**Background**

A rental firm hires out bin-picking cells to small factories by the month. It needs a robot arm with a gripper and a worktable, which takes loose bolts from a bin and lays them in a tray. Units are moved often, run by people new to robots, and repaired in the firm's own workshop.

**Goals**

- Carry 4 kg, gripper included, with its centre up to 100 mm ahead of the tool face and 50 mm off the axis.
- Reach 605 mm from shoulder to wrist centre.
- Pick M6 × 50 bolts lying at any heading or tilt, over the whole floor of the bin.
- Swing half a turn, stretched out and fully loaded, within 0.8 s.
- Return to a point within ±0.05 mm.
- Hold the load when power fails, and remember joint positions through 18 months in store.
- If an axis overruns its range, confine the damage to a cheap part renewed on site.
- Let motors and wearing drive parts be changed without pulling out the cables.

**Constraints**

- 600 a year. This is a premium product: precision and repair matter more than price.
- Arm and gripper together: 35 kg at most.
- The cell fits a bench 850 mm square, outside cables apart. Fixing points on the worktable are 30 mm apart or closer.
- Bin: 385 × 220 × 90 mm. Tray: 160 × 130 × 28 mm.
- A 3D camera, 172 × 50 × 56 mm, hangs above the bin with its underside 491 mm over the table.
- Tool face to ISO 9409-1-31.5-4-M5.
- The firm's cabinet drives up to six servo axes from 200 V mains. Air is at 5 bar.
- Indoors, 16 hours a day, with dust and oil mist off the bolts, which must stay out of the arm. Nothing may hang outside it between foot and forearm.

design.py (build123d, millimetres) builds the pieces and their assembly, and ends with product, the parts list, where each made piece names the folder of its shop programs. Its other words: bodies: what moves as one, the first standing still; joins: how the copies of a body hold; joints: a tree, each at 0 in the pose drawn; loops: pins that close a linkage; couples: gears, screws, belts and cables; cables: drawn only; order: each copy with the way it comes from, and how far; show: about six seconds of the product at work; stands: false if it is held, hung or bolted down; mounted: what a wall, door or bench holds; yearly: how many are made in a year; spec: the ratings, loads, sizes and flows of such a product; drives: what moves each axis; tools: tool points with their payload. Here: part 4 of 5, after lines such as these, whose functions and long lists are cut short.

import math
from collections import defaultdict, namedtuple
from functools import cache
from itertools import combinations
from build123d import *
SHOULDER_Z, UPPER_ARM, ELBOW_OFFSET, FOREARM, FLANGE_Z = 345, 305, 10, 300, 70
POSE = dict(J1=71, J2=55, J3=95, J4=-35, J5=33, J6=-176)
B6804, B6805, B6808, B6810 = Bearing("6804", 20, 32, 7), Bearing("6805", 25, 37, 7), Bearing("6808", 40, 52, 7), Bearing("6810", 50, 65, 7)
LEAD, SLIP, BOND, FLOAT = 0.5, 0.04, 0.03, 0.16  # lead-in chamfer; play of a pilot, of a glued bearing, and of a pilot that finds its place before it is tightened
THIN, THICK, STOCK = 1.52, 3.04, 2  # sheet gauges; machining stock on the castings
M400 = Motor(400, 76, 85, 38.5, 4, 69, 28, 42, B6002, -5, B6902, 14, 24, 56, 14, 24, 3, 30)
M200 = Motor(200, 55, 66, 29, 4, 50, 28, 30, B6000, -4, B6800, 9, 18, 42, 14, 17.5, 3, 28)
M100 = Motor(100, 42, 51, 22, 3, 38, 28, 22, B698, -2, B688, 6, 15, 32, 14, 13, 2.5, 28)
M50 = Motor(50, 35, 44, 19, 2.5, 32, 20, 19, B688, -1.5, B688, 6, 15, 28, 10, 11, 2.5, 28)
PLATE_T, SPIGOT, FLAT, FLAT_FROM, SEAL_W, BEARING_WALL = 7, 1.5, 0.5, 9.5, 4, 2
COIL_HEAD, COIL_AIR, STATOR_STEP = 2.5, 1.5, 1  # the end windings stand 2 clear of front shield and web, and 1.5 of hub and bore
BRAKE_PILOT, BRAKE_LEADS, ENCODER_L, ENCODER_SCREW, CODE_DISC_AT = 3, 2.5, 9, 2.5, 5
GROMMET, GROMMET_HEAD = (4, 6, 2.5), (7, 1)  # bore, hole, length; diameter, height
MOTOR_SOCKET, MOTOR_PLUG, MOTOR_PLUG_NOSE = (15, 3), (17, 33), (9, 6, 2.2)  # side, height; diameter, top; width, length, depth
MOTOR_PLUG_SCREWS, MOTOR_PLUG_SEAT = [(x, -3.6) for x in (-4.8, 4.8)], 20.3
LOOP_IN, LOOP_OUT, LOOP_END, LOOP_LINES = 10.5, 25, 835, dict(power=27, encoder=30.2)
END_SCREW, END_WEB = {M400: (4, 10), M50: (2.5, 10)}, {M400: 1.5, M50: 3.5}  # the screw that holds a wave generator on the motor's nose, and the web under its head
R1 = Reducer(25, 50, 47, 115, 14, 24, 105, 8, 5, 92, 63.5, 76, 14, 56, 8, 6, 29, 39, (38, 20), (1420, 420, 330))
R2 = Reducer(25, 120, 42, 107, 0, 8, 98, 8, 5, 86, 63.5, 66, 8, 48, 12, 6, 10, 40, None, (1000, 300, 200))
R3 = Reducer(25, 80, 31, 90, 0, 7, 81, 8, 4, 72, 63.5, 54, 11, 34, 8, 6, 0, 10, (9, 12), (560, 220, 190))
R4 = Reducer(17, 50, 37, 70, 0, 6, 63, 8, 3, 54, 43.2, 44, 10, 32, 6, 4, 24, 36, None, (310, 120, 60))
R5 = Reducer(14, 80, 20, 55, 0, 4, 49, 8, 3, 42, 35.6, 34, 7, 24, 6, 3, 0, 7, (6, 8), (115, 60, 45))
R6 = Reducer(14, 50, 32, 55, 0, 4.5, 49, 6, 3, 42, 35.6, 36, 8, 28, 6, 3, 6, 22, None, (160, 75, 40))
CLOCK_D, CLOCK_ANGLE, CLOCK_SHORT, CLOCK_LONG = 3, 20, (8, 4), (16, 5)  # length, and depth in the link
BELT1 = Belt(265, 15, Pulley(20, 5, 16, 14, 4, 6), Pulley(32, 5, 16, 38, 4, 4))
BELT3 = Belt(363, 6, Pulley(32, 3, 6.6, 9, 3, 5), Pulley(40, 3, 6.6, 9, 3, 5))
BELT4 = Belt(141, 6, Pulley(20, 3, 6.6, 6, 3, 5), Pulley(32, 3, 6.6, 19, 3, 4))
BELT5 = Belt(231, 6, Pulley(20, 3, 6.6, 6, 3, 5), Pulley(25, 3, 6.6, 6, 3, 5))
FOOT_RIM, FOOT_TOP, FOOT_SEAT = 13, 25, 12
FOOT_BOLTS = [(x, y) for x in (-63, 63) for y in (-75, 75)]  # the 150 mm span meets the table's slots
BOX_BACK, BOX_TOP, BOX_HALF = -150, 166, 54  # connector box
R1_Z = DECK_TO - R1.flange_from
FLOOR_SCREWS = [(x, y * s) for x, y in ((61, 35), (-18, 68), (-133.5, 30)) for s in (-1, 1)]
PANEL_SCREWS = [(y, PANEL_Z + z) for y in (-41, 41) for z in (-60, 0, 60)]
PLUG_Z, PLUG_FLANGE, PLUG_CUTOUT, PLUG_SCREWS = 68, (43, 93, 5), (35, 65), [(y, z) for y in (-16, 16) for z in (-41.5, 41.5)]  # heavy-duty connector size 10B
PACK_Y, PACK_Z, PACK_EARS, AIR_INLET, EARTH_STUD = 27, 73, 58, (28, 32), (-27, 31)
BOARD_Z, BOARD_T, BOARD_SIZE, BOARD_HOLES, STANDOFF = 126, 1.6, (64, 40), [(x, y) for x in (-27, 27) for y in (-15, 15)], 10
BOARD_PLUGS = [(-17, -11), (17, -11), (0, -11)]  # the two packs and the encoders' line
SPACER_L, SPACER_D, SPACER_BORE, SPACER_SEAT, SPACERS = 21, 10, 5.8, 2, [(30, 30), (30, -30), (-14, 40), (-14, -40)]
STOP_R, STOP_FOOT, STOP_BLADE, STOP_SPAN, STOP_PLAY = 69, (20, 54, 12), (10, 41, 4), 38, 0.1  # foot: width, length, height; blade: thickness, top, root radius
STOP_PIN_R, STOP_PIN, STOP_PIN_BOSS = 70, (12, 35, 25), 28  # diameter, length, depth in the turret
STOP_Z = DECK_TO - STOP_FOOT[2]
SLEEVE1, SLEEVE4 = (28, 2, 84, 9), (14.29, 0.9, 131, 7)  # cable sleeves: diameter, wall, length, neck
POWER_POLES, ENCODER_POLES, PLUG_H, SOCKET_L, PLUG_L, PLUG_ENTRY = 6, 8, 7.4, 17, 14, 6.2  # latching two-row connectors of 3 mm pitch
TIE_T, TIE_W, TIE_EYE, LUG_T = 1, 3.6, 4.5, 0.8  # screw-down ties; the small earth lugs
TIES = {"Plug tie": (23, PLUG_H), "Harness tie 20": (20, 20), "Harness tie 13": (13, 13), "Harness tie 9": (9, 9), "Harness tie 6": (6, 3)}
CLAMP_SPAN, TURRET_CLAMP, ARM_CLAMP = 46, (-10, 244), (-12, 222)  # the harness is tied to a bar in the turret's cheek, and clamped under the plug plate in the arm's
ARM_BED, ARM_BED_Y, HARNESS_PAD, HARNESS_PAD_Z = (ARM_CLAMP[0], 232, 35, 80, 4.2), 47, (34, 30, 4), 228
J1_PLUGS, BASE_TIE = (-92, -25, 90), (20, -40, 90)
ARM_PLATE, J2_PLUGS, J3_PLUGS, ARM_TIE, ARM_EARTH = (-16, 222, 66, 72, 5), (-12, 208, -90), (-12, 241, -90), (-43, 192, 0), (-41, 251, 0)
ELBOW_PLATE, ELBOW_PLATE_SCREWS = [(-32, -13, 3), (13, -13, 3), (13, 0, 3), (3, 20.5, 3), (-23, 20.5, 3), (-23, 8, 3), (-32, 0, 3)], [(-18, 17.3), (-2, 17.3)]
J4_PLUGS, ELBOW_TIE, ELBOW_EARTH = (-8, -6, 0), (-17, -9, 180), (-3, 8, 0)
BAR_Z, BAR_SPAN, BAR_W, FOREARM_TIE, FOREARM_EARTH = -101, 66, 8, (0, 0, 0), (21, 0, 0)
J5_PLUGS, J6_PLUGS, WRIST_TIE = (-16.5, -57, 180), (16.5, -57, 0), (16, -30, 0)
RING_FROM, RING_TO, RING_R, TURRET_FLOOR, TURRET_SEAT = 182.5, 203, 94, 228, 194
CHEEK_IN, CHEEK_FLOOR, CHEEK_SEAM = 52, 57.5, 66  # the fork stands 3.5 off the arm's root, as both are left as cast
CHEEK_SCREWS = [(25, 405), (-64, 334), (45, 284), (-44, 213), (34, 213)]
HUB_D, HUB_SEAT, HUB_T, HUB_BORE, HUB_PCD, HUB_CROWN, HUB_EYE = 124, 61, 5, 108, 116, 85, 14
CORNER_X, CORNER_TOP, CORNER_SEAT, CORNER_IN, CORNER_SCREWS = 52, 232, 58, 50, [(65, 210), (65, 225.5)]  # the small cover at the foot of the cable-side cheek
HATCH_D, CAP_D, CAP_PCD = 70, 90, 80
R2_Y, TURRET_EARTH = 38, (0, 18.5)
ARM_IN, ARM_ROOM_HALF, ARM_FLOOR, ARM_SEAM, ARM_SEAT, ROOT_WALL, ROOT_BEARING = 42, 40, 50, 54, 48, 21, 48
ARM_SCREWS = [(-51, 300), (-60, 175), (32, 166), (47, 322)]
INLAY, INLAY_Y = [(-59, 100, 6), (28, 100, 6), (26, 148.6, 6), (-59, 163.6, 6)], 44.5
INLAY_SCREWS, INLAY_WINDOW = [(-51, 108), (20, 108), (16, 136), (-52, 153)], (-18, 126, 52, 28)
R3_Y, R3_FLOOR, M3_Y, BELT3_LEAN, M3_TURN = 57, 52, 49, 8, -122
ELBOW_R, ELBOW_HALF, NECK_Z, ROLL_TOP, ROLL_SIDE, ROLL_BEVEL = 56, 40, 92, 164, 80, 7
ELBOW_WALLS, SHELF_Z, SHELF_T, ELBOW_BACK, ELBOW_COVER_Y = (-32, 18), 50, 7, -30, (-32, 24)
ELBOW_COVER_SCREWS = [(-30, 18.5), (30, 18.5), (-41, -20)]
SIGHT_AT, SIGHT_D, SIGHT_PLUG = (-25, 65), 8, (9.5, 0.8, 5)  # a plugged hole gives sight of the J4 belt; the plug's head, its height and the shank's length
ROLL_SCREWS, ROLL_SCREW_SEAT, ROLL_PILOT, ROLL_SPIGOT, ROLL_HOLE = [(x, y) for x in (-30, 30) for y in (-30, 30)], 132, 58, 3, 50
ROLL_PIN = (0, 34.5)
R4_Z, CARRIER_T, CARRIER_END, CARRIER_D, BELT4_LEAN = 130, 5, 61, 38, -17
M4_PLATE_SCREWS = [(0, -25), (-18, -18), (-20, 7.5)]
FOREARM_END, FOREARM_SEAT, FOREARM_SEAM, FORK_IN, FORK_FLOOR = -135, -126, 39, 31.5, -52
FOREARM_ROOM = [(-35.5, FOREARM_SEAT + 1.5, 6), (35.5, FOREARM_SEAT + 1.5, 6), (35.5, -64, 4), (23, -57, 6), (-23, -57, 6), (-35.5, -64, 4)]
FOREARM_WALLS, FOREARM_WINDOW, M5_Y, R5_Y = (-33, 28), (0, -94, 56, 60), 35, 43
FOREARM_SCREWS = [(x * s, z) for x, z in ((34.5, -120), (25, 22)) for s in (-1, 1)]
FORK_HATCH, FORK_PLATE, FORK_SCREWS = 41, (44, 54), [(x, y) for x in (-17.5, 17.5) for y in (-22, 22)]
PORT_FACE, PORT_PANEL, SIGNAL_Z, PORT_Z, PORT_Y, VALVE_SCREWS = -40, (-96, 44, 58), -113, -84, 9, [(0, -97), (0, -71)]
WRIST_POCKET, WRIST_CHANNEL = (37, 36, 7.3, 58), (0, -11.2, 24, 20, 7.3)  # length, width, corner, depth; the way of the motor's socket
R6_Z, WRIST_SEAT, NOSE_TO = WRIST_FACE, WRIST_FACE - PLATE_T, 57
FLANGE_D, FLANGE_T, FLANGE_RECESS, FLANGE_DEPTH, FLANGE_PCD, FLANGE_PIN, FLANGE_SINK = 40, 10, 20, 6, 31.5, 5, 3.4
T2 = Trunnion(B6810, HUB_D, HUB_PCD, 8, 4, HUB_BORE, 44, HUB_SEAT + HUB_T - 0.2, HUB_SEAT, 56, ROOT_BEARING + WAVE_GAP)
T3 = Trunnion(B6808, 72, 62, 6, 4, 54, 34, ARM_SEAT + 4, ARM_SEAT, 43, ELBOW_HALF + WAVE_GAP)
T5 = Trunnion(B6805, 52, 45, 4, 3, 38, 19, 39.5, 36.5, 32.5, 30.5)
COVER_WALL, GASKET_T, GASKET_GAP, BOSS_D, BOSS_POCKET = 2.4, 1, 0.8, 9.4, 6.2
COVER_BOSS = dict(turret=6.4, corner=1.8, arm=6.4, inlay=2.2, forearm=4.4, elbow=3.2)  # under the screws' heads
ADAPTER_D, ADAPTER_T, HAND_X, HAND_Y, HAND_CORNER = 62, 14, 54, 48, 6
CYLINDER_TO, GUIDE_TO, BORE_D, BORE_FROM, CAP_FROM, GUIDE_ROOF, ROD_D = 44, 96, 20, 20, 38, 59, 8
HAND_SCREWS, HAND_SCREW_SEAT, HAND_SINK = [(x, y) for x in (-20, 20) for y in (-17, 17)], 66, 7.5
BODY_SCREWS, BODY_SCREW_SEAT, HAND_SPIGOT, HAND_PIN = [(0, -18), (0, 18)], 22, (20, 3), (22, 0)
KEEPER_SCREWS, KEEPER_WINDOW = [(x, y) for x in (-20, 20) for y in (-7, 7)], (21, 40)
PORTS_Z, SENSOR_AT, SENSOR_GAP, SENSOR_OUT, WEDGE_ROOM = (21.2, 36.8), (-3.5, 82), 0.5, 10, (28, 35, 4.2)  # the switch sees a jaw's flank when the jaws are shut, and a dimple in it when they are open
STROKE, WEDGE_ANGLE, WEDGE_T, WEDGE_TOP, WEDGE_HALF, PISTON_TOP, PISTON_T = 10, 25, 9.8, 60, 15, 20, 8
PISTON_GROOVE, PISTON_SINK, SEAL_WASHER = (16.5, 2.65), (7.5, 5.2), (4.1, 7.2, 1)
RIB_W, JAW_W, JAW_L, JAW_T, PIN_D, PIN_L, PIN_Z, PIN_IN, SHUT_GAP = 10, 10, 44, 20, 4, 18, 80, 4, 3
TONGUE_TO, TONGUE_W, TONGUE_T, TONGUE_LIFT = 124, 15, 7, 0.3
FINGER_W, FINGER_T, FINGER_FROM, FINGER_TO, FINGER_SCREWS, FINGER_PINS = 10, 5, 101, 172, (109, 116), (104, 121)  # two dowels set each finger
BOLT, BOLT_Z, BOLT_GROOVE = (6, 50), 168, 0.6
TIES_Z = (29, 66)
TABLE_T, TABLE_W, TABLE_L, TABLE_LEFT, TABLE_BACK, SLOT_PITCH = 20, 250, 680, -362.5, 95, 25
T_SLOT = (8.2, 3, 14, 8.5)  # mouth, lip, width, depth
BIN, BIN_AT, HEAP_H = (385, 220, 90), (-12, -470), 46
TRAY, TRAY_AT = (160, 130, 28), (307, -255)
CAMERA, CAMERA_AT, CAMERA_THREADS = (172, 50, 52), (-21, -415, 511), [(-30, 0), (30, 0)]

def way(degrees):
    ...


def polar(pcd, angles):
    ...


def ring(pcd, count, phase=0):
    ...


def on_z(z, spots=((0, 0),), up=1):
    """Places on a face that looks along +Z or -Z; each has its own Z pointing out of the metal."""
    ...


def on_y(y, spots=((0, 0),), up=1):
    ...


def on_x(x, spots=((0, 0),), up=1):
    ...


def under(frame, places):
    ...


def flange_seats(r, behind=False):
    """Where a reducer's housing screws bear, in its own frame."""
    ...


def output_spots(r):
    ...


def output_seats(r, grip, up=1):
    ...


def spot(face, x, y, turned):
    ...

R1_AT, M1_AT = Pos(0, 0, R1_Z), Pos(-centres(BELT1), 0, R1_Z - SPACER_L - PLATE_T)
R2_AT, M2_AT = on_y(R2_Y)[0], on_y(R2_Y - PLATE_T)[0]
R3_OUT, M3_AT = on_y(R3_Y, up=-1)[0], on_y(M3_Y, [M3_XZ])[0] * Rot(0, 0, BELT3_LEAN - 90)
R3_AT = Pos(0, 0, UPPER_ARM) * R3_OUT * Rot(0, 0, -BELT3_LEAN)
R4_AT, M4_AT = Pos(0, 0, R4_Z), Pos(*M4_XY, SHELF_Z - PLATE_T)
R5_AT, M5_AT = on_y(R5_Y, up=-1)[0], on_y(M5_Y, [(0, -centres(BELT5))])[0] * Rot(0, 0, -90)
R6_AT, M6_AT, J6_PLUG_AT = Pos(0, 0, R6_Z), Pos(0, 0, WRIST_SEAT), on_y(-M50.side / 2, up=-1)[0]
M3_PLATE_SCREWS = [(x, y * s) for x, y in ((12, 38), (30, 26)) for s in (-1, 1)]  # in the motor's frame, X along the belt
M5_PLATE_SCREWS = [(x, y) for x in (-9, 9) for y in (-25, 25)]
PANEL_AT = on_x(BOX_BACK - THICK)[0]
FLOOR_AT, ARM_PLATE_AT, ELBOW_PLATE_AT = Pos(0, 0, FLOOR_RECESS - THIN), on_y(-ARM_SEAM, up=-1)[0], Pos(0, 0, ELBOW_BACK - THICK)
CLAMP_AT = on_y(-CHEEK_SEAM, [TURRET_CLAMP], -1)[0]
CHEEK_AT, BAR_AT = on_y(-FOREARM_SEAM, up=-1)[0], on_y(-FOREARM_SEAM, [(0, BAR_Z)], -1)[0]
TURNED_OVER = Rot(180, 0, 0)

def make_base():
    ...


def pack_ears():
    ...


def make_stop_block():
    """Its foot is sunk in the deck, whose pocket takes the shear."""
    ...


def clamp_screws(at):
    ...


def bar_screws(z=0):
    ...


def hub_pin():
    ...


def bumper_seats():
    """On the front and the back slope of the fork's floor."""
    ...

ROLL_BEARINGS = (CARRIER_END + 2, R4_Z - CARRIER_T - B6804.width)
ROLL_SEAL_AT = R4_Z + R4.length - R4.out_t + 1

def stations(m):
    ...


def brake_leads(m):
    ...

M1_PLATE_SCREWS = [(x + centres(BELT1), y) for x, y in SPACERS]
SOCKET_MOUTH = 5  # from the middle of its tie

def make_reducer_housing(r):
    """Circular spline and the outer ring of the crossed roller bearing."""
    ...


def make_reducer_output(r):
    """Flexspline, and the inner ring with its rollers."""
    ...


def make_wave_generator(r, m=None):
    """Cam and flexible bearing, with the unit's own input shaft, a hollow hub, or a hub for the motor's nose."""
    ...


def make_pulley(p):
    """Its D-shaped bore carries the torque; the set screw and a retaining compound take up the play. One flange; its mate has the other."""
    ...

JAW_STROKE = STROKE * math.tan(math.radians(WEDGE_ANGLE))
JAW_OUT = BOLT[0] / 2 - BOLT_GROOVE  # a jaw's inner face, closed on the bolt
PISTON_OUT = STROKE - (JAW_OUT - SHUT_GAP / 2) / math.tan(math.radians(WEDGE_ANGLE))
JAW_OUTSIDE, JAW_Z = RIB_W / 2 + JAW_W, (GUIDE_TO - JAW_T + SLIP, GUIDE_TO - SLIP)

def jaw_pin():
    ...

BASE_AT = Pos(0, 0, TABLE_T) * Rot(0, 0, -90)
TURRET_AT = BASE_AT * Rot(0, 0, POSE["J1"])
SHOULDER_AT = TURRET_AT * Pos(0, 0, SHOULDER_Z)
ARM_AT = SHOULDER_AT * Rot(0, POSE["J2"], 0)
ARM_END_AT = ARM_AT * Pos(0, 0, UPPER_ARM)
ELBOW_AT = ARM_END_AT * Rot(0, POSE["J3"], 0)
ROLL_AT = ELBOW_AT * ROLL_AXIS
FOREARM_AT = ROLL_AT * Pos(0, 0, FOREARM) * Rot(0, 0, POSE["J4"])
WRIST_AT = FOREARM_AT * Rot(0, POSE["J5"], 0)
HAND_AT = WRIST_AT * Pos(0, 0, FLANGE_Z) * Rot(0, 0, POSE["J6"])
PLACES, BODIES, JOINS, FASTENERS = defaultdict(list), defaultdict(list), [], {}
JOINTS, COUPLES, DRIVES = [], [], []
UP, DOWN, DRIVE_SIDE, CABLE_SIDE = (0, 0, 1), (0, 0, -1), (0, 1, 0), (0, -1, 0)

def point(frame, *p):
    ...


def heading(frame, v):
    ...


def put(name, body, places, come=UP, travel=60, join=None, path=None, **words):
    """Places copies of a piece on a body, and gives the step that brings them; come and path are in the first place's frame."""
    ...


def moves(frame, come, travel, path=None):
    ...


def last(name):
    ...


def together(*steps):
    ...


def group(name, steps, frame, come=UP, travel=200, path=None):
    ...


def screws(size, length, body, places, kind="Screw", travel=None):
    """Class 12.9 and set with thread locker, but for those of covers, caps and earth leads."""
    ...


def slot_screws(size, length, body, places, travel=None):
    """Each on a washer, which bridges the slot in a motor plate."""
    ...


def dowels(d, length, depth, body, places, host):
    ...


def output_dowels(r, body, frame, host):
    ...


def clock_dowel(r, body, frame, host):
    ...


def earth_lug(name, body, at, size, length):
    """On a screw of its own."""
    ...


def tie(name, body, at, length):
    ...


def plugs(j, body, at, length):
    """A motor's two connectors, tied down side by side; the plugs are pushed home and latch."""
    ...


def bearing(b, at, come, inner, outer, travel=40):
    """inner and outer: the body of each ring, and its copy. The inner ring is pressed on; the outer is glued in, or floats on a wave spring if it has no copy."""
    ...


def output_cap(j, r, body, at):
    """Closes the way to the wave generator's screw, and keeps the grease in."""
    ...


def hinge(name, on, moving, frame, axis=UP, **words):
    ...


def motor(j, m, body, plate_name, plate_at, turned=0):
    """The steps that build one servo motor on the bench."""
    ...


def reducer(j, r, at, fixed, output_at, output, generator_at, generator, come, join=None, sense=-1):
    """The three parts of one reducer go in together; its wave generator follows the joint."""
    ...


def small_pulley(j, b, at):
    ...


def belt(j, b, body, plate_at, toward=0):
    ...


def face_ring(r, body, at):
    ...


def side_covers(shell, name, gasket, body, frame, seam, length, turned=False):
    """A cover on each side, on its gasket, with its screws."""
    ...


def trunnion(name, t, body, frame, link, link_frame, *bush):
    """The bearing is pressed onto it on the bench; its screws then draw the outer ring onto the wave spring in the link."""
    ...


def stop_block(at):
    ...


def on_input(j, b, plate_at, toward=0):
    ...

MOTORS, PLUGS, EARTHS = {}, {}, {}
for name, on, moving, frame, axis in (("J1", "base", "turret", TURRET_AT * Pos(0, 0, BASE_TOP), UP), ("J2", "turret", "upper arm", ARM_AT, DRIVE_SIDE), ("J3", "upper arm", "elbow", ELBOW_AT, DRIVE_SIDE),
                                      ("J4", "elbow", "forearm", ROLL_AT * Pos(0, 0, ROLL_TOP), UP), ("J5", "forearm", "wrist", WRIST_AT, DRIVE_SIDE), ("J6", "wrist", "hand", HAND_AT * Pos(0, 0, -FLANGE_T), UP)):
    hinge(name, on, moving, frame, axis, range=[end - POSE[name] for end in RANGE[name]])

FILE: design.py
def base_steps():
    r_at, m_at, panel, stop = BASE_AT * R1_AT, BASE_AT * M1_AT, BASE_AT * PANEL_AT, BASE_AT * Pos(STOP_R, 0, STOP_Z)
    steps = [put("Base", "base", BASE_AT), clock_dowel(R1, "base", r_at, "Base")]
    unit = reducer("J1", R1, r_at, "base", TURRET_AT * R1_AT, "turret", r_at, "J1 input", UP)
    wheel, grub = on_input("J1", BELT1, m_at)
    hinge("J1 input", "base", "J1 input", r_at)
    spacers = put("Spacer", "base", under(r_at, on_z(-SPACER_L, SPACERS)), DOWN, 30, ("J1 circular spline-1", "press"))
    steps += group("J1 reducer", [unit, {**wheel, **moves(r_at, DOWN, 30)}, grub, spacers], r_at)
    steps += [screws(5, 20, "base", under(r_at, flange_seats(R1)), travel=50), *stop_block(stop)]
    drive = group("J1 motor", [*motor("J1", M400, "base", "J1 motor plate", m_at, -90), *small_pulley("J1", BELT1, m_at * Rot(0, 0, -90))], m_at, DOWN, 160)
    steps += [belt("J1", BELT1, "base", m_at), *drive, *slot_screws(5, 40, "base", under(m_at, on_z(0, M1_PLATE_SCREWS, -1)), travel=150)]
    board = panel * Pos(0, BOARD_Z, 0)
    steps += group("connector panel", [
        put("Connector plate", "base", panel), put("Air inlet", "base", panel * Pos(*AIR_INLET, 0), DOWN), put("Nut M8", "base", panel * Pos(*AIR_INLET, THICK) * Rot(0, 0, 90)),
        screws(4, 10, "base", under(panel, on_z(0, [EARTH_STUD], -1))), put("Earth lug", "base", panel * Pos(*EARTH_STUD, THICK)), put("Nut M4", "base", panel * Pos(*EARTH_STUD, THICK + 1)),
        put("Standoff", "base", under(board, on_z(0, BOARD_HOLES)), DOWN, join=("Connector plate-1", "press")),
        put("Backup board", "base", board * Pos(0, 0, STANDOFF)), screws(3, 8, "base", under(board, on_z(STANDOFF + BOARD_T, BOARD_HOLES))),
        put("Main connector", "base", panel * Pos(0, PLUG_Z, 0), DOWN), screws(4, 10, "base", under(panel * Pos(0, PLUG_Z, 0), on_z(-PLUG_FLANGE[2], PLUG_SCREWS, -1)), travel=45),
        put("Battery pack", "base", under(panel, on_z(THICK, [(-PACK_Y, PACK_Z), (PACK_Y, PACK_Z)]))), screws(3, 5, "base", under(panel, on_z(THICK + 2, pack_ears())), "Button screw", 25)], panel, DOWN, 60)
    floor = BASE_AT * FLOOR_AT
    fittings = [*plugs("J1", "base", spot(floor * Pos(0, 0, THIN), *J1_PLUGS), 4), *tie("Harness tie 20", "base", spot(floor * Pos(0, 0, THIN), *BASE_TIE), 4)]
    return steps + [screws(4, 10, "base", under(BASE_AT, on_x(BOX_BACK - THICK, PANEL_SCREWS, -1))), *group("floor", [put("Floor plate", "base", floor), *fittings], floor, DOWN, 60),
                    screws(3, 8, "base", under(floor, on_z(0, FLOOR_SCREWS, -1)), "Button screw")]


def turret_steps():
    earth = TURRET_AT * Pos(*TURRET_EARTH, TURRET_SEAT)
    EARTHS["turret"] = "turret", earth
    steps = group("turret", [put("Turret", "turret", TURRET_AT), output_dowels(R1, "turret", TURRET_AT * R1_AT, "Turret"), dowels(CLOCK_D, *CLOCK_SHORT, "turret", under(SHOULDER_AT, hub_pin()), "Turret"),
                             put("Stop pin", "turret", TURRET_AT * on_z(RING_FROM + STOP_PIN[2], [(-STOP_PIN_R, 0)], -1)[0], travel=STOP_PIN[1], join=("Turret-1", "press")),
                             put("J1 cable sleeve", "turret", TURRET_AT * Pos(0, 0, TURRET_SEAT), DOWN, 30, ("Turret-1", "snap"))], TURRET_AT, travel=110)
    return steps + [screws(6, 16, "turret", under(TURRET_AT * R1_AT, output_seats(R1, TURRET_SEAT - R1_Z - R1.length)), travel=250),
                    put("Earth lug", "turret", earth, travel=250), screws(4, 8, "turret", earth * Pos(0, 0, 1), "Button screw", 250),
                    put("Turret cap", "turret", TURRET_AT * Pos(0, 0, TURRET_FLOOR - 1), travel=200),
                    screws(3, 6, "turret", under(TURRET_AT, on_z(TURRET_FLOOR - 1 + THIN, ring(CAP_PCD, 4, 45))), "Button screw", 200)]


def shoulder_steps():
    r_at, m_at, hub = ARM_AT * R2_AT, ARM_AT * M2_AT, SHOULDER_AT * on_y(0)[0]
    steps = group("upper arm", [put("Upper arm", "upper arm", ARM_AT), clock_dowel(R2, "upper arm", r_at, "Upper arm"), clock_dowel(R3, "upper arm", ARM_AT * R3_AT, "Upper arm"),
                                *[put("J3 bumper", "upper arm", ARM_AT * at, travel=20, join=("Upper arm-1", "press")) for at in bumper_seats()]], ARM_AT)
    bush = put("J2 cable bush", "turret", SHOULDER_AT * on_y(B6810.width - T2.bearing_at, up=-1)[0], DOWN, 20, ("J2 trunnion-1", "press"))
    steps += trunnion("J2 trunnion", T2, "turret", SHOULDER_AT, "upper arm", ARM_AT, bush)
    drive = [*motor("J2", M400, "upper arm", "J2 motor adapter", m_at), put("Lip seal 14x22x4", "upper arm", m_at * Pos(0, 0, PLATE_T + SPIGOT), join=("J2 motor adapter-1", "press")),
             face_ring(R2, "upper arm", r_at),
             reducer("J2", R2, r_at, "upper arm", SHOULDER_AT * R2_AT, "turret", r_at, "J2 rotor", UP, sense=1),
             screws(*END_SCREW[M400], "J2 rotor", under(m_at, on_z(M400.nose_to + END_WEB[M400])), travel=40), output_cap("J2", R2, "turret", r_at)]
    steps += group("J2 drive", drive, r_at, travel=140)
    return steps + [screws(5, 25, "upper arm", under(r_at, flange_seats(R2)), travel=60),
                    *group("hub", [put("Shoulder hub", "turret", hub), output_dowels(R2, "turret", SHOULDER_AT * R2_AT, "Shoulder hub")], hub, travel=60),
                    screws(6, 12, "turret", under(SHOULDER_AT * R2_AT, output_seats(R2, HUB_CROWN - R2_Y - R2.length))),
                    screws(4, 14, "turret", under(hub, on_z(T2.top, ring(HUB_PCD, T2.count))), travel=35)]


def elbow_steps():
    r_at, m_at = ARM_AT * R3_AT, ARM_AT * M3_AT
    steps = group("elbow", [put("Elbow", "elbow", ELBOW_AT), output_dowels(R3, "elbow", ELBOW_AT * R3_OUT, "Elbow"), dowels(CLOCK_D, *CLOCK_SHORT, "elbow", under(ROLL_AT, on_z(NECK_Z, [ROLL_PIN])), "Elbow")], ARM_AT)
    wheel, grub = on_input("J3", BELT3, m_at)
    unit = reducer("J3", R3, r_at, "upper arm", ELBOW_AT * R3_OUT, "elbow", r_at * Rot(0, 0, 90), "J3 input", DOWN)
    hinge("J3 input", "upper arm", "J3 input", r_at, DOWN)
    steps += group("J3 reducer", [unit, wheel, grub], r_at, DOWN, 70)
    steps += [screws(4, 14, "upper arm", under(r_at, flange_seats(R3, True))),
              screws(6, 16, "elbow", under(ELBOW_AT * R3_OUT, output_seats(R3, R3_Y - R3.length - ELBOW_WALLS[1] - 1)), travel=110),
              *trunnion("J3 trunnion", T3, "upper arm", ARM_END_AT, "elbow", ELBOW_AT)]
    steps += group("J3 motor", [*motor("J3", M200, "upper arm", "J3 motor plate", m_at, M3_TURN), *small_pulley("J3", BELT3, m_at * Rot(0, 0, M3_TURN))], m_at, travel=100)
    return steps + [belt("J3", BELT3, "upper arm", m_at), *slot_screws(4, 14, "upper arm", under(m_at, on_z(PLATE_T, M3_PLATE_SCREWS)))]


def roll_steps():
    r_at, m_at = ROLL_AT * R4_AT, ROLL_AT * M4_AT
    drive = group("J4 motor", [*motor("J4", M100, "elbow", "J4 motor plate", m_at, 90), *small_pulley("J4", BELT4, m_at * Rot(0, 0, 90))], m_at, DOWN, 140)
    shaft = [put("J4 input shaft", "J4 input", ROLL_AT), *[bearing(B6804, ROLL_AT * Pos(0, 0, z), come, ("J4 input", "J4 input shaft-1"), ("elbow", "J4 carrier-1")) for z, come in zip(ROLL_BEARINGS, (DOWN, UP))]]
    wheel, grub = on_input("J4", BELT4, m_at, BELT4_LEAN + 180)
    hinge("J4 input", "elbow", "J4 input", ROLL_AT * Pos(0, 0, ROLL_BEARINGS[1]))
    cartridge = [put("J4 carrier", "elbow", ROLL_AT), *group("J4 shaft", shaft, ROLL_AT, travel=110), {**wheel, **moves(r_at, DOWN, 30)}, grub, face_ring(R4, "elbow", r_at),
                 put("Lip seal 20x32x5", "elbow", r_at * Pos(0, 0, SPIGOT - LEAD), travel=45, join=("J4 carrier-1", "press")),
                 reducer("J4", R4, r_at, "elbow", FOREARM_AT * Pos(0, 0, R4_Z - FOREARM), "forearm", r_at, "J4 input", UP, ("J4 input shaft-1", "glue")),
                 put("Lip seal 18x24x3", "forearm", ROLL_AT * on_z(ROLL_SEAL_AT, up=-1)[0], DOWN, 20, ("J4 flexspline-1", "press"))]
    steps = [put("Roll housing", "elbow", ROLL_AT), screws(5, 50, "elbow", under(ROLL_AT, on_z(ROLL_SCREW_SEAT, ROLL_SCREWS)), travel=100), clock_dowel(R4, "elbow", r_at, "Roll housing")]
    steps += [*group("J4 cartridge", cartridge, ROLL_AT, travel=130), screws(3, 16, "elbow", under(r_at, flange_seats(R4)), travel=50)]
    return steps + [belt("J4", BELT4, "elbow", m_at, BELT4_LEAN + 180), *drive, *slot_screws(4, 14, "elbow", under(ROLL_AT, on_z(SHELF_Z - PLATE_T, M4_PLATE_SCREWS, -1)), travel=120),
                    put("Sight plug", "elbow", under(ELBOW_AT, on_y(-ELBOW_HALF, [SIGHT_AT], -1)), travel=15, join=("Elbow-1", "press"))]


def forearm_steps():
    valve = FOREARM_AT * on_x(FOREARM_ROOM[0][0], [(0, PORT_Z)], -1)[0]
    sleeved = [put("Forearm", "forearm", FOREARM_AT), output_dowels(R4, "forearm", FOREARM_AT * Pos(0, 0, R4_Z - FOREARM), "Forearm"), clock_dowel(R5, "forearm", FOREARM_AT * R5_AT, "Forearm"),
               put("J4 cable sleeve", "forearm", FOREARM_AT * Pos(0, 0, FOREARM_SEAT), DOWN, 30, ("Forearm-1", "press"))]
    return [*group("forearm", sleeved, FOREARM_AT, travel=140),
            screws(4, 14, "forearm", under(FOREARM_AT, on_z(FOREARM_SEAT, output_spots(R4))), travel=190),
            put("Fork plate", "forearm", FOREARM_AT * Pos(0, 0, FORK_FLOOR), travel=110),
            screws(3, 6, "forearm", under(FOREARM_AT, on_z(FORK_FLOOR + THIN, FORK_SCREWS)), "Button screw", 110),
            put("Valve block", "forearm", valve, path=[(0, 0, -18), (0, 6, 0), (-80, 0, 0)]),
            screws(3, 8, "forearm", under(FOREARM_AT, on_x(PORT_FACE, VALVE_SCREWS, -1)), "Button screw"),
            put("Air fitting", "forearm", under(valve, on_z(0, [(-PORT_Y, 0), (PORT_Y, 0)]))),
            put("Signal connector", "forearm", under(FOREARM_AT, on_x(PORT_FACE, [(0, SIGNAL_Z)], -1)), join=("Forearm-1", "press"))]


def wrist_steps():
    r_at, m_at = FOREARM_AT * R5_AT, FOREARM_AT * M5_AT
    steps = group("wrist", [put("Wrist housing", "wrist", WRIST_AT), output_dowels(R5, "wrist", WRIST_AT * R5_AT, "Wrist housing"), clock_dowel(R6, "wrist", WRIST_AT * R6_AT, "Wrist housing")], FOREARM_AT, travel=100)
    wheel, grub = on_input("J5", BELT5, m_at)
    unit = reducer("J5", R5, r_at, "forearm", WRIST_AT * R5_AT, "wrist", r_at * Rot(0, 0, 90), "J5 input", DOWN)
    hinge("J5 input", "forearm", "J5 input", r_at, DOWN)
    steps += group("J5 reducer", [unit, wheel, grub], r_at, DOWN, 50)
    steps += [screws(3, 10, "forearm", under(r_at, flange_seats(R5, True))),
              screws(3, 8, "wrist", under(WRIST_AT * R5_AT, output_seats(R5, R5_Y - R5.length - WRIST_POCKET[1] / 2 - 3)), travel=80),
              *trunnion("J5 trunnion", T5, "forearm", FOREARM_AT, "wrist", WRIST_AT)]
    steps += group("J5 motor", [*motor("J5", M50, "forearm", "J5 motor plate", m_at, -90), *small_pulley("J5", BELT5, m_at * Rot(0, 0, -90))], m_at, travel=80)
    steps += [belt("J5", BELT5, "forearm", m_at), *slot_screws(3, 12, "forearm", under(m_at, on_z(PLATE_T, M5_PLATE_SCREWS)))]
    r_at, m_at = WRIST_AT * R6_AT, WRIST_AT * M6_AT
    output = HAND_AT * Pos(0, 0, R6_Z - FLANGE_Z)
    drive = [*motor("J6", M50, "wrist", "J6 motor adapter", m_at), put("Lip seal 6x15x4", "wrist", m_at * Pos(0, 0, PLATE_T + SPIGOT), join=("J6 motor adapter-1", "press")),
             face_ring(R6, "wrist", r_at), reducer("J6", R6, r_at, "wrist", output, "hand", m_at * Pos(0, 0, PLATE_T), "J6 rotor", UP),
             screws(*END_SCREW[M50], "J6 rotor", under(m_at, on_z(M50.nose_to + END_WEB[M50])), travel=30), output_cap("J6", R6, "hand", output)]
    steps += group("J6 drive", drive, m_at, travel=70)
    return steps + [put("Wrist nose", "wrist", WRIST_AT), screws(3, 40, "wrist", under(WRIST_AT, on_z(NOSE_TO, ring(R6.pcd, R6.count)))),
                    *group("flange", [put("Tool flange", "hand", HAND_AT), output_dowels(R6, "hand", output, "Tool flange"),
                                      put("Flange pin", "hand", HAND_AT * Pos(FLANGE_PCD / 2, 0, -5), join=("Tool flange-1", "press"))], HAND_AT, travel=40),
                    screws(3, 10, "hand", under(HAND_AT, on_z(-FLANGE_SINK, output_spots(R6))), travel=30)]


def harness_steps():
    """The harness is anchored on both sides of every joint, and each motor's plugs lie under a cover."""
    clamp = TURRET_AT * CLAMP_AT * Pos(0, 0, THICK)
    steps = [put("Harness clamp", "turret", TURRET_AT * CLAMP_AT), screws(3, 10, "turret", under(clamp, on_z(0, clamp_screws((0, 0))))), *tie("Harness tie 20", "turret", clamp, 4)]
    face, pad = ARM_AT * ARM_PLATE_AT * Pos(0, 0, THICK), [(ARM_CLAMP[0], HARNESS_PAD_Z)]
    steps += [put("Harness pad", "upper arm", under(ARM_AT, on_y(-ARM_BED_Y, pad, -1)), join=("Upper arm-1", "glue"))]
    bench = [put("Arm plug plate", "upper arm", ARM_AT * ARM_PLATE_AT), put("Harness pad", "upper arm", under(ARM_AT, on_y(-ARM_SEAM, pad)), join=("Arm plug plate-1", "glue"))]
    steps += [*group("arm plate", bench, face, travel=40), screws(3, 10, "upper arm", under(face, on_z(0, clamp_screws(ARM_CLAMP)))), *earth_lug("upper arm", "upper arm", spot(face, *ARM_EARTH), 3, 4),
              *tie("Harness tie 9", "upper arm", spot(face, *ARM_TIE), 4), *plugs("J2", "upper arm", spot(face, *J2_PLUGS), 4), *plugs("J3", "upper arm", spot(face, *J3_PLUGS), 4)]
    plate = ELBOW_AT * ELBOW_PLATE_AT
    inside = plate * Pos(0, 0, THICK)
    bench = [put("Elbow plug plate", "elbow", plate), *tie("Harness tie 13", "elbow", spot(inside, *ELBOW_TIE), 4), *earth_lug("elbow", "elbow", spot(inside, *ELBOW_EARTH), 3, 4),
             *plugs("J4", "elbow", spot(plate, *J4_PLUGS) * TURNED_OVER, 4)]
    steps += [*group("elbow plate", bench, plate, DOWN, 50), screws(3, 8, "elbow", under(plate, on_z(0, ELBOW_PLATE_SCREWS, -1)), "Button screw")]
    bar, cheek = FOREARM_AT * BAR_AT, FOREARM_AT * CHEEK_AT
    bench = [put("Harness bar", "forearm", bar), *tie("Harness tie 13", "forearm", spot(bar, *FOREARM_TIE) * TURNED_OVER, 4), *earth_lug("forearm", "forearm", spot(bar * Pos(0, 0, THICK), *FOREARM_EARTH), 3, 4)]
    return steps + [*group("bar", bench, bar, travel=30), screws(3, 8, "forearm", under(bar, on_z(THICK, bar_screws())), "Button screw"),
                    *plugs("J5", "forearm", spot(cheek, *J5_PLUGS), 5), *plugs("J6", "forearm", spot(cheek, *J6_PLUGS), 5), *tie("Harness tie 6", "forearm", spot(cheek, *WRIST_TIE), 5),
                    put("J6 motor plug", "wrist", WRIST_AT * J6_PLUG_AT, travel=40), screws(2.5, 25, "wrist", under(WRIST_AT * J6_PLUG_AT, on_z(MOTOR_PLUG_SEAT, MOTOR_PLUG_SCREWS)), travel=45)]


def cover_steps():
    def seats(name, seam, spots):
        return on_y(seam + COVER_BOSS[name], spots)
    return [put("Elbow cover", "elbow", ELBOW_AT, DOWN), screws(3, 8, "elbow", under(ELBOW_AT, on_z(ELBOW_BACK - COVER_BOSS["elbow"], ELBOW_COVER_SCREWS, -1)), travel=40),
            *side_covers(seats("turret", CHEEK_SEAM + GASKET_GAP, CHEEK_SCREWS), "Turret cover", "Turret gasket", "turret", TURRET_AT, CHEEK_SEAM, 12),
            put("Turret corner cover", "turret", TURRET_AT, CABLE_SIDE), screws(3, 6, "turret", under(TURRET_AT, on_y(-CORNER_SEAT - COVER_BOSS["corner"], CORNER_SCREWS, -1)), "Button screw", 35),
            *side_covers(seats("inlay", INLAY_Y, INLAY_SCREWS), "Arm inlay", None, "upper arm", ARM_AT, INLAY_Y, 8),
            *side_covers(seats("arm", ARM_SEAM + GASKET_GAP, ARM_SCREWS), "Arm cover", "Arm gasket", "upper arm", ARM_AT, ARM_SEAM, 12),
            *side_covers(seats("forearm", FOREARM_SEAM + GASKET_GAP, FOREARM_SCREWS), "Forearm cover", "Forearm gasket", "forearm", FOREARM_AT, FOREARM_SEAM, 10, True)]

def gripper_steps():
    piston, jaws = HAND_AT * Pos(0, 0, PISTON_OUT), [(body, HAND_AT * Rot(0, 0, a) * Pos(0, JAW_OUT, 0)) for body, a in (("jaw A", 0), ("jaw B", 180))]
    JOINTS.append({"name": "grip", "type": "slide", "on": "hand", "moves": "piston", "at": point(HAND_AT, 0, 0, CAP_FROM), "axis": heading(HAND_AT, UP), "range": [-PISTON_OUT, STROKE - PISTON_OUT]})
    DRIVES.append({"joint": "grip", "by": ["Gripper cylinder-1", "Piston-1"], "rated": 120, "peak": 150, "speed": 150})  # 5 bar gives 157 N to shut and 132 N to open, less the seals
    works, washer = [put("Wedge", "piston", piston)], piston * on_z(PISTON_TOP + PISTON_SINK[1], up=-1)[0]
    for body, at in jaws:
        JOINTS.append({"name": body, "type": "slide", "on": "hand", "moves": body, "at": point(at, JAW_OUTSIDE - JAW_W / 2, -JAW_OUT, GUIDE_TO - JAW_T / 2), "axis": heading(at, DRIVE_SIDE), "range": [SHUT_GAP / 2 - JAW_OUT, SHUT_GAP / 2 + JAW_STROKE - JAW_OUT]})
        LOOPS.append({"between": ["piston", body], "type": "slot", "at": point(at, 0, PIN_IN, PIN_Z), "axis": heading(at, (1, 0, 0)), "along": heading(at, (0, *tuple(way(90 - WEDGE_ANGLE))[:2]))})
        works += group(body, [put("Jaw", body, at), put("Jaw pin", body, at * jaw_pin()[0] * TURNED_OVER, DOWN, join=(last("Jaw"), "press")),
                              dowels(CLOCK_D, *CLOCK_SHORT, body, under(at, on_y(FINGER_T, [(0, z) for z in FINGER_PINS], -1)), "Jaw")], at, (1, 0, 0), 40)
    bench = [put("Jaw guide", "hand", HAND_AT), put("Rod seal", "hand", HAND_AT * on_z(CAP_FROM, up=-1)[0], join=("Jaw guide-1", "press")),
             *group("piston", [put("Piston", "piston", piston), put("O-ring 16.5x2", "piston", piston * Pos(0, 0, PISTON_TOP + PISTON_T / 2), DOWN)], HAND_AT, DOWN, 40),
             *group("jaws", works, HAND_AT, travel=70), put("Sealing washer", "piston", washer), screws(4, 40, "piston", washer * Pos(0, 0, SEAL_WASHER[2])),
             put("O-ring 20x1.5", "hand", HAND_AT * Pos(0, 0, CYLINDER_TO - 0.6), DOWN), put("Gripper cylinder", "hand", HAND_AT, DOWN),
             screws(4, 30, "hand", under(HAND_AT, on_z(BODY_SCREW_SEAT, BODY_SCREWS, -1)), travel=45),
             put("Keeper plate", "hand", HAND_AT * Pos(0, 0, GUIDE_TO), travel=30), screws(3, 8, "hand", under(HAND_AT, on_z(GUIDE_TO + THICK, KEEPER_SCREWS)), travel=30)]
    steps = [put("Tool adapter", "hand", HAND_AT),
             screws(5, 14, "hand", under(HAND_AT, on_z(ADAPTER_T - 6, ring(FLANGE_PCD, 4, 45)))), dowels(CLOCK_D, *CLOCK_SHORT, "hand", under(HAND_AT, on_z(ADAPTER_T, [HAND_PIN])), "Tool adapter"),
             *group("gripper", bench, HAND_AT, travel=20), screws(4, 60, "hand", under(HAND_AT, on_z(HAND_SCREW_SEAT, HAND_SCREWS)), travel=120),
             put("Air fitting", "hand", under(HAND_AT, on_x(-HAND_X / 2, [(0, z) for z in PORTS_Z], -1))),
             *[put(name, "hand", under(HAND_AT, on_x(-HAND_X / 2, [SENSOR_AT], -1))) for name in ("Proximity switch", "Nut M5")],
             put("Cable tie", "hand", HAND_AT * Pos(0, 0, TIES_Z[0]), join=("Gripper cylinder-1", "tie"), in_place="tied"),
             put("Cable tie", "hand", HAND_AT * Pos(0, 0, TIES_Z[1]), join=("Jaw guide-1", "tie"), in_place="tied")]
    for body, at in jaws:
        steps += [put("Finger", body, at, path=[(0, -4.4, 0), (0, 0, 80)]), screws(3, 12, body, under(at, on_y(FINGER_T + TONGUE_T, [(0, z) for z in FINGER_SCREWS])))]
    return steps + [put("Picked bolt", "hand", HAND_AT * Pos(BOLT[1] / 2 - 4, 0, BOLT_Z) * Rot(0, 90, 0))]


def cell_steps(robot):
    table = [put("Table profile", "base", Pos(TABLE_LEFT + (k + 0.5) * TABLE_W, TABLE_BACK, 0)) for k in range(3)]
    nuts = [put("Slot nut", "base", BASE_AT * Pos(x, y, -T_SLOT[1]) * Rot(0, 0, 90), DRIVE_SIDE, 200) for x, y in FOOT_BOLTS[::-1]]
    bolts = [{"put": screws(8, 20, "base", under(BASE_AT, on_z(FOOT_SEAT, [(x, y)])))["put"], **moves(BASE_AT, UP, 0, [(0, 0, 40), (0, 2 * y, 0)])} for x, y in FOOT_BOLTS]
    return [*table, *nuts, *group("robot", robot, BASE_AT, travel=50), *bolts,
            put("Bin", "base", Pos(*BIN_AT, TABLE_T), travel=120), put("Heap of bolts", "base", Pos(*BIN_AT, TABLE_T), travel=120, join=("Bin-1", "rests")),
            put("Tray", "base", Pos(*TRAY_AT, TABLE_T), CABLE_SIDE, 260),
            together(put("Camera body", "base", Pos(*CAMERA_AT)), put("Camera face", "base", Pos(*CAMERA_AT)))]


LOOPS = []
ORDER = cell_steps([*base_steps(), *turret_steps(), *shoulder_steps(), *elbow_steps(), *roll_steps(), *forearm_steps(), *wrist_steps(), *harness_steps(), *cover_steps(), *gripper_steps()])
JOINS += [[thing, f"Table profile-{k}", "rests"] for thing, ks in (("Bin-1", (1, 2, 3)), ("Tray-1", (3,))) for k in ks]


# ================================================================ harness
# Each line is a bundle of loose ETFE cores in a greased braid, so that a joint's twist only lays them in a long helix between two anchors.
# Power: three phases and earth (0.5 mm2 up to J3, 0.25 mm2 beyond) and the brake's pair. Encoder: three screened pairs of 0.08 mm2. Signal: ten cores of 0.08 mm2.
POWER, SIGNAL, EARTH = "orange rubber", "grey rubber", "#9acd32 rubber"
LINES = {**{f"J{j} power": (4 if j < 4 else 3, POWER) for j in range(1, 7)}, **{f"J{j} encoder": (3, SIGNAL) for j in range(1, 7)},
         "air": (4, "#3b8fd9 plastic"), "signal": (3.5, SIGNAL), "valves": (2, SIGNAL), "earth": (2, EARTH)}
FRAMES = {"base": BASE_AT, "turret": TURRET_AT, "upper arm": ARM_AT, "elbow": ELBOW_AT, "forearm": FOREARM_AT, "wrist": WRIST_AT, "hand": HAND_AT}
AHEAD, BACK, INSERT_X = (1, 0, 0), (-1, 0, 0), BOX_BACK - THICK + 12
CABLES = []


def of_motors(*joints):
    return [f"J{j} {kind}" for j in joints for kind in ("power", "encoder")]


def shares(names):
    """The middle of each line, and the width of all, when they lie side by side."""
    sizes = [LINES[name][0] for name in names]
    return {name: sum(sizes[:k]) + sizes[k] / 2 for k, name in enumerate(names)}, sum(sizes)


def in_ring(r, names):
    middles, width = shares(names)
    return {name: polar(2 * r, [360 * u / width])[0] for name, u in middles.items()}


def in_row(v, names):
    middles, width = shares(names)
    return {name: (u - width / 2, v) for name, u in middles.items()}


# How the lines lie in the bundle: round, with the air tube in the middle, or flat.
TO_WRIST = [*of_motors(5, 6), "signal", "valves", "earth"]
THIN_ROUND, MIDDLE_ROUND = ({"air": (0, 0), **in_ring(r, names)} for r, names in ((3.8, TO_WRIST), (4.6, TO_WRIST + of_motors(4))))
FULL_ROUND, FOUR = {**THIN_ROUND, **in_ring(7.6, of_motors(1, 2, 3, 4))}, in_ring(2.45, of_motors(2, 3))
ONE_LAYER = in_row(0, ["air", *TO_WRIST, *of_motors(4)])
TWO_LAYERS = {**in_row(1.9, ["J2 power", "J4 power", "J5 power", "air", "J6 power", "valves", "J3 power"]), **in_row(-1.9, ["J2 encoder", "J4 encoder", "J5 encoder", "signal", "J6 encoder", "earth", "J3 encoder"])}


def tied(body, face, name, where, to, side, lay):
    return body, point(spot(face, *where), 0, 0, TIE_T + TIES[name][1] / 2), to, side, lay


# The bundle's stations, link by link: body, point, heading, the way across it, and how it lies. The loop in the base lets the connector plate be drawn out to its batteries.
IN_BASE = [("base", (INSERT_X, 0, 52), AHEAD, UP, FULL_ROUND), ("base", (-104, 14, 30), (1, 0.45, -0.4), UP, FULL_ROUND), ("base", (-30, 44, 22), (1, 0.3, 0), UP, FULL_ROUND),
           ("base", (30, 38, 22), (1, -0.6, 0), UP, FULL_ROUND), ("base", (52, -5, 19), CABLE_SIDE, UP, FULL_ROUND), tied("base", FLOOR_AT * Pos(0, 0, THIN), "Harness tie 20", BASE_TIE, BACK, UP, FULL_ROUND)]
UP_J1 = [("base", (-8, -27, 37), (-0.3, 0.7, 0.7), (0.8, -0.2, 0.6), FULL_ROUND), ("base", (0, 0, 85), UP, (1, 0.3, 0), FULL_ROUND),
         ("turret", (0, 0, TURRET_SEAT - SLEEVE1[2] + 10), UP, AHEAD, FULL_ROUND), ("turret", (0, 0, TURRET_SEAT - 2), UP, AHEAD, FULL_ROUND)]
THROUGH_J2 = [("turret", (-5, -24, 214), (-0.2, -1, 0.1), AHEAD, TWO_LAYERS), ("turret", (-10, -45, 216.5), (0, -1, 0.3), AHEAD, TWO_LAYERS), ("turret", (-10, -60, 221), (0, -1, 0.45), AHEAD, TWO_LAYERS),
              tied("turret", CLAMP_AT * Pos(0, 0, THICK), "Harness tie 20", (0, 0, 0), UP, AHEAD, FULL_ROUND), ("turret", (-7, -82, 283), UP, AHEAD, TWO_LAYERS), ("turret", (-5, -84, 316), (0, 0.2, 1), AHEAD, TWO_LAYERS),
              ("upper arm", (-2, -56, -2), (0, 1, 0.4), AHEAD, FULL_ROUND), ("upper arm", (0, -36.7, 16.5), (0, 0.6, 1), AHEAD, TWO_LAYERS), ("upper arm", (0, -33, 42), UP, AHEAD, TWO_LAYERS),
              ("upper arm", (-14, -26, 120), UP, AHEAD, TWO_LAYERS)]
TO_ARM_PLUGS = [("upper arm", (-30, -40, 171), (-0.5, -1, 0.6), AHEAD, FOUR), tied("upper arm", ARM_PLATE_AT * Pos(0, 0, THICK), "Harness tie 9", ARM_TIE, UP, AHEAD, FOUR)]
UNDER_PLATE = [("upper arm", (-13, -42, 173), (0, -0.7, 1), AHEAD, ONE_LAYER), *[("upper arm", (ARM_CLAMP[0], -(ARM_BED_Y + ARM_SEAM) / 2, z), UP, AHEAD, ONE_LAYER) for z in (202, 246)],
               ("upper arm", (ARM_CLAMP[0], -51.6, 258), (0, -0.3, 1), AHEAD, ONE_LAYER)]
THROUGH_J3 = [("upper arm", (-2, -61, 284), (0.1, -0.1, 1), AHEAD, TWO_LAYERS), ("elbow", (-4, -44, -2), DRIVE_SIDE, AHEAD, MIDDLE_ROUND), ("elbow", (-10, -28, -9), (-0.5, 1, -1), AHEAD, MIDDLE_ROUND),
              tied("elbow", ELBOW_PLATE_AT * Pos(0, 0, THICK), "Harness tie 13", ELBOW_TIE, DRIVE_SIDE, AHEAD, MIDDLE_ROUND)]
THROUGH_J4 = [("elbow", (-19, 6, -7), (0, 0.2, 1), AHEAD, THIN_ROUND), ("elbow", (-ELBOW_OFFSET, 0, 39), UP, AHEAD, THIN_ROUND),
              *[("forearm", (0, 0, FOREARM_SEAT - z), UP, AHEAD, THIN_ROUND) for z in (SLEEVE4[2] - 40, -1)], ("forearm", (0, -15, -112), (0, -1, 0.1), AHEAD, THIN_ROUND),
              tied("forearm", BAR_AT * TURNED_OVER, "Harness tie 13", FOREARM_TIE, UP, AHEAD, THIN_ROUND)]
TO_ARM = IN_BASE + UP_J1 + THROUGH_J2
TO_ELBOW = TO_ARM + UNDER_PLATE + THROUGH_J3
TO_FOREARM = TO_ELBOW + THROUGH_J4


def run(d, finish, *stations_on_way):
    CABLES.append({"d": d, "finish": finish, "through": [[body, point(FRAMES[body], *p), heading(FRAMES[body], Vector(v).normalized())] for body, p, v in stations_on_way]})


def line(name, trunk, *branch, start=()):
    """One line of the harness: with the bundle as far as it goes, then by itself."""
    lane = []
    for body, p, to, side, lay in trunk:
        square = Vector(to).cross(Vector(side)).normalized()
        lane.append((body, Vector(p) + square.cross(Vector(to).normalized()) * lay[name][0] + square * lay[name][1], to))
    run(*LINES[name], *start, *lane, *branch)


def within(body, frame, p, to):
    """A station that is given in the frame of a piece."""
    at = FRAMES[body].inverse() * frame
    return body, point(at, *p), heading(at, to)


def at_socket(name):
    return within(*PLUGS[name], (0, SOCKET_MOUTH - SOCKET_L, TIE_T + PLUG_H / 2), (0, 1, 0))


def at_lug(name, to, sense=1):
    """A lead that comes to an earth lug along to."""
    return within(*EARTHS[name], Vector(to).normalized() * -2.5 + (0, 0, 1.2), Vector(to) * sense)


def on_board(x, y):
    return "base", point(PANEL_AT, x, BOARD_Z + y, STANDOFF + BOARD_T), BACK


for name in of_motors(1):
    line(name, IN_BASE, at_socket(name))
for name in of_motors(2, 3):
    line(name, TO_ARM + TO_ARM_PLUGS, at_socket(name))
for k, name in enumerate(of_motors(4)):
    line(name, TO_ELBOW, ("elbow", (-28 - 2 * k, 9 - 3 * k, -30), (-0.2, 0.2, -1)), ("elbow", (-22 + k, 13.5, -42 + 3 * k), AHEAD), at_socket(name))
for k, name in enumerate(of_motors(5)):
    x = 3.2 * k - 1.6
    line(name, TO_FOREARM, ("forearm", (x, -44, -66), UP), ("forearm", (x + 2, -45, -42), UP), ("forearm", (-6 - 4 * k, -46, -33 + 3 * k), BACK), at_socket(name))
for name in of_motors(6):
    line(name, TO_FOREARM, at_socket(name))
line("air", TO_FOREARM[1:], ("forearm", (-15, -30, -84), BACK), ("forearm", (-31.5, -15, -80), DRIVE_SIDE), start=[("base", (INSERT_X, *AIR_INLET), AHEAD)])
line("valves", TO_FOREARM, ("forearm", (-12, -27, -89), BACK), ("forearm", (-23, -11, -87), DRIVE_SIDE))
line("signal", TO_FOREARM, ("forearm", (-11, -26, -87), (-1, 0.5, 0)), ("forearm", (-20, -20, -105), (0.1, 0.5, -1)), ("forearm", (-17, -6, -114), (-0.2, 1, 0)), ("forearm", (PORT_FACE + 10, 0, SIGNAL_Z), BACK))
for side in (-1, 1):
    for y, finish in ((1, "red rubber"), (-1, "black rubber")):
        run(1.3, finish, ("base", (BOX_BACK + 16, side * PACK_Y - y, PACK_Z + 16), AHEAD), ("base", (BOX_BACK + 32, side * 22 - y, 102), UP), on_board(side * BOARD_PLUGS[1][0] - y, BOARD_PLUGS[1][1]))
run(2.5, SIGNAL, ("base", (INSERT_X, 0, 88), AHEAD), ("base", (BOX_BACK + 28, 0, 102), UP), on_board(*BOARD_PLUGS[2]))
# The protective earth runs from the connector to its stud, and on from link to link; the wrist is bolted bare to the J6 motor, which has a lug like all motors.
stud = BOX_BACK + 1, EARTH_STUD[0] + 5, EARTH_STUD[1]
run(2.5, EARTH, ("base", (INSERT_X, -9, 57), AHEAD), ("base", (BOX_BACK + 24, -16, 43), (0, -0.4, -1)), ("base", stud, (-1, -0.3, 0)))
line("earth", IN_BASE[1:] + UP_J1, ("turret", (5, 6, TURRET_SEAT + 13), DRIVE_SIDE), at_lug("turret", (-1, 0.3, -0.3)), start=[("base", stud, (1, 0.1, -0.1))])
line("earth", THROUGH_J2, ("upper arm", (-34, -44, 174), (-0.7, -1, 0.3)), ("upper arm", (-52, -60, 200), UP), at_lug("upper arm", (0.5, 1, -0.2)), start=[at_lug("turret", (1, 0.3, -0.1), -1), ("turret", (-15, 0, 212), CABLE_SIDE)])
line("earth", THROUGH_J3, at_lug("elbow", (1, 1, -0.3)), start=[at_lug("upper arm", (-1, -0.6, -0.2), -1)])
line("earth", THROUGH_J4, ("forearm", (14, -39, -87), (1, -0.8, 0)), at_lug("forearm", (0, -1, -0.2)), start=[at_lug("elbow", (1, 0, -1), -1)])

# The motors of J1 to J5 have two flying leads: phases, brake and earth through the grommet, and the encoder's from its case. These are their ways to the plugs.
OUT_OF_ARM = [("upper arm", (-2, -34, 172), (0.1, -1, 0.2)), ("upper arm", (16, -61, 180), (1, -0.3, 0.6))]
FLYING = {"J1 power": [("base", (-122, -12, 55), (0, -0.3, -1)), ("base", (-121, -30, 22), DOWN)], "J1 encoder": [("base", (-98, -8, 45), (-1, -0.5, -0.5)), ("base", (-118, -19, 22), DOWN)],
          "J2 power": [("upper arm", (8, -6, 115), UP), *OUT_OF_ARM, ("upper arm", (26, -62, 200), UP)], "J2 encoder": [("upper arm", (3, -26.5, 42), UP), ("upper arm", (4, -14, 120), UP), *OUT_OF_ARM, ("upper arm", (20, -64, 194), (-0.2, 0, 1))],
          "J3 power": [("upper arm", (2, 2, 136), CABLE_SIDE), *OUT_OF_ARM, ("upper arm", (27, -62, 228), UP)], "J3 encoder": [("upper arm", (0, -20, 156), (0.3, -1, 0.3)), *OUT_OF_ARM, ("upper arm", (22, -64, 220), UP)],
          "J4 power": [("elbow", (46, -12, 2), DOWN), ("elbow", (37, -21, -24), (-0.7, -0.3, -1)), ("elbow", (4, -26.5, -38), BACK)],
          "J4 encoder": [("elbow", (36, -12, -27), (-0.6, -0.3, -1)), ("elbow", (12, -25, -35), (-1, -0.2, -0.1))],
          "J5 power": [("forearm", (-8, 5, -108), (-0.5, -1, 0)), ("forearm", (-14, -22, -98), (0, -1, 0.8)), ("forearm", (-11, -41, -83), (0, -0.6, 1))],
          "J5 encoder": [("forearm", (-9, -18, -101), (-1, -1, 0.3)), ("forearm", (-20, -38, -87), (-0.2, -0.8, 1))]}


def flex_loop(kind, side, count=12):
    """From the clamp of the J6 motor's plug, round the spiral, to the tie on the forearm; it is renewed by itself, with a plug at each end."""
    y, way_round = -M50.side / 2 - LOOP_LINES[kind], []
    for k in range(count + 1):
        r, turned = LOOP_IN + (LOOP_OUT - LOOP_IN) * k / count, (LOOP_END - POSE["J5"]) * k / count
        body, out = ("wrist", way(turned)) if 2 * k < count else ("forearm", way(turned + POSE["J5"]))
        way_round.append((body, (r * out.Y, y, r * out.X), (out.X, 0, -out.Y)))
    return [*way_round, within("forearm", FOREARM_AT * spot(CHEEK_AT, *WRIST_TIE), (1.5 * side, 0, TIE_T + 1.5), (0, -1, 0))]


for j, (m, body, at) in MOTORS.items():
    z, bore = stations(m), STATOR_STEP - m.stator / 2
    starts = {"power": (0, bore + COIL_AIR, z.grommet), "encoder": (0, -m.encoder / 2, z.brake - ENCODER_L + 3)}
    for kind, d, finish, side in (("power", GROMMET[0], POWER, -1), ("encoder", 3, SIGNAL, 1)):
        outlet = [within(body, at, (0, -m.side / 2 - GROMMET_HEAD[1], z.grommet), CABLE_SIDE)] * (kind == "power")
        plug_back = within(*PLUGS[f"{j} {kind}"], (0, SOCKET_MOUTH + PLUG_L - PLUG_ENTRY, TIE_T + PLUG_H / 2), (0, -1, 0))
        if j == "J6":
            run(*LINES[f"J6 {kind}"], *flex_loop(kind, side), plug_back)
        else:
            run(d, finish, within(body, at, starts[kind], CABLE_SIDE), *outlet, *FLYING[f"{j} {kind}"], plug_back)
    if j == "J6":  # windings and encoder are wired to the socket on the bench, and lie within its height
        run(2.5, POWER, within(body, at, starts["power"], CABLE_SIDE), within(body, at, (0, -m.side / 2, z.grommet), CABLE_SIDE))
        y = -(m.side + MOTOR_SOCKET[1]) / 2
        run(2.5, SIGNAL, within(body, at, starts["encoder"], CABLE_SIDE), within(body, at, (-1, y, z.end - 0.5), UP), ("wrist", (-1, y, -MOTOR_SOCKET[0] / 2), UP))
    run(1.3, "black rubber", *[within(body, at, p, UP) for p in ((0, -m.brake / 2 - 0.7, z.web - 7), (*brake_leads(m), z.web - BRAKE_PILOT), (*brake_leads(m), z.bearing), (0, bore + 1, z.grommet))])
    flank = -m.side / 2 - 1
    run(1.3, EARTH, *[within(body, at, p, to) for p, to in (((2, flank - 0.7, z.grommet - 2), DOWN), ((2, flank, z.end - 1), DOWN), ((0.3 * m.side, flank + 2.2, z.end - 3.2), AHEAD))], at_lug(j, (0.4, -0.6, 0)))
# Two air tubes and the sensor's lead loop round the wrist to the gripper; with them fitted, the controller keeps J6 within about 210 degrees each way.
for k, (y, z) in enumerate(zip((PORT_Y, -PORT_Y), PORTS_Z)):
    run(4, "#e6e4d8 plastic", ("forearm", (FOREARM_ROOM[0][0] - 12, y, PORT_Z), BACK), ("forearm", (-64 - 5 * k, 36, -66), (0.1, 1, 0.7)), ("forearm", (-20, 68 + 5 * k, -5), (0.8, 0.1, 1)),
        ("hand", (-66 - 8 * k, -22, -8 + 6 * k), (-0.3, 0.5, 1)), ("hand", (-HAND_X / 2 - 12, 0, z), AHEAD))
run(3, "#c9c9c2 rubber", ("forearm", (PORT_FACE - 17, 0, SIGNAL_Z), BACK), ("forearm", (-74, 34, -84), (0.1, 1, 1)), ("forearm", (-20, 78, -5), (0.8, 0.1, 1)),
    ("hand", (-52, -30, 14), (0.2, 0.3, 1)), ("hand", (-52, -11, 62), (-0.1, 0.25, 1)), ("hand", (-HAND_X / 2 - SENSOR_OUT, *SENSOR_AT), AHEAD))
camera = BASE_AT.inverse() * Pos(*CAMERA_AT)
run(6, "black rubber", ("base", point(camera, 0, CAMERA[1] / 2 + 12, CAMERA[2] / 2), BACK), ("base", point(camera, 0, CAMERA[1] / 2 + 45, CAMERA[2] + 4), UP))


if __name__ == "__main__":
    assembly = Compound(children=[
        *[at * make_base() for at in PLACES["Base"]],  # Base
        *[at * make_reducer_housing(R1) for at in PLACES["J1 circular spline"]],  # J1 circular spline
        *[at * make_reducer_output(R1) for at in PLACES["J1 flexspline"]],  # J1 flexspline
        *[at * make_wave_generator(R1) for at in PLACES["J1 wave generator"]],  # J1 wave generator
        *[at * make_pulley(BELT1.large) for at in PLACES["J1 large pulley"]],  # J1 large pulley
        *[at * make_stop_block() for at in PLACES["Stop block"]],  # Stop block
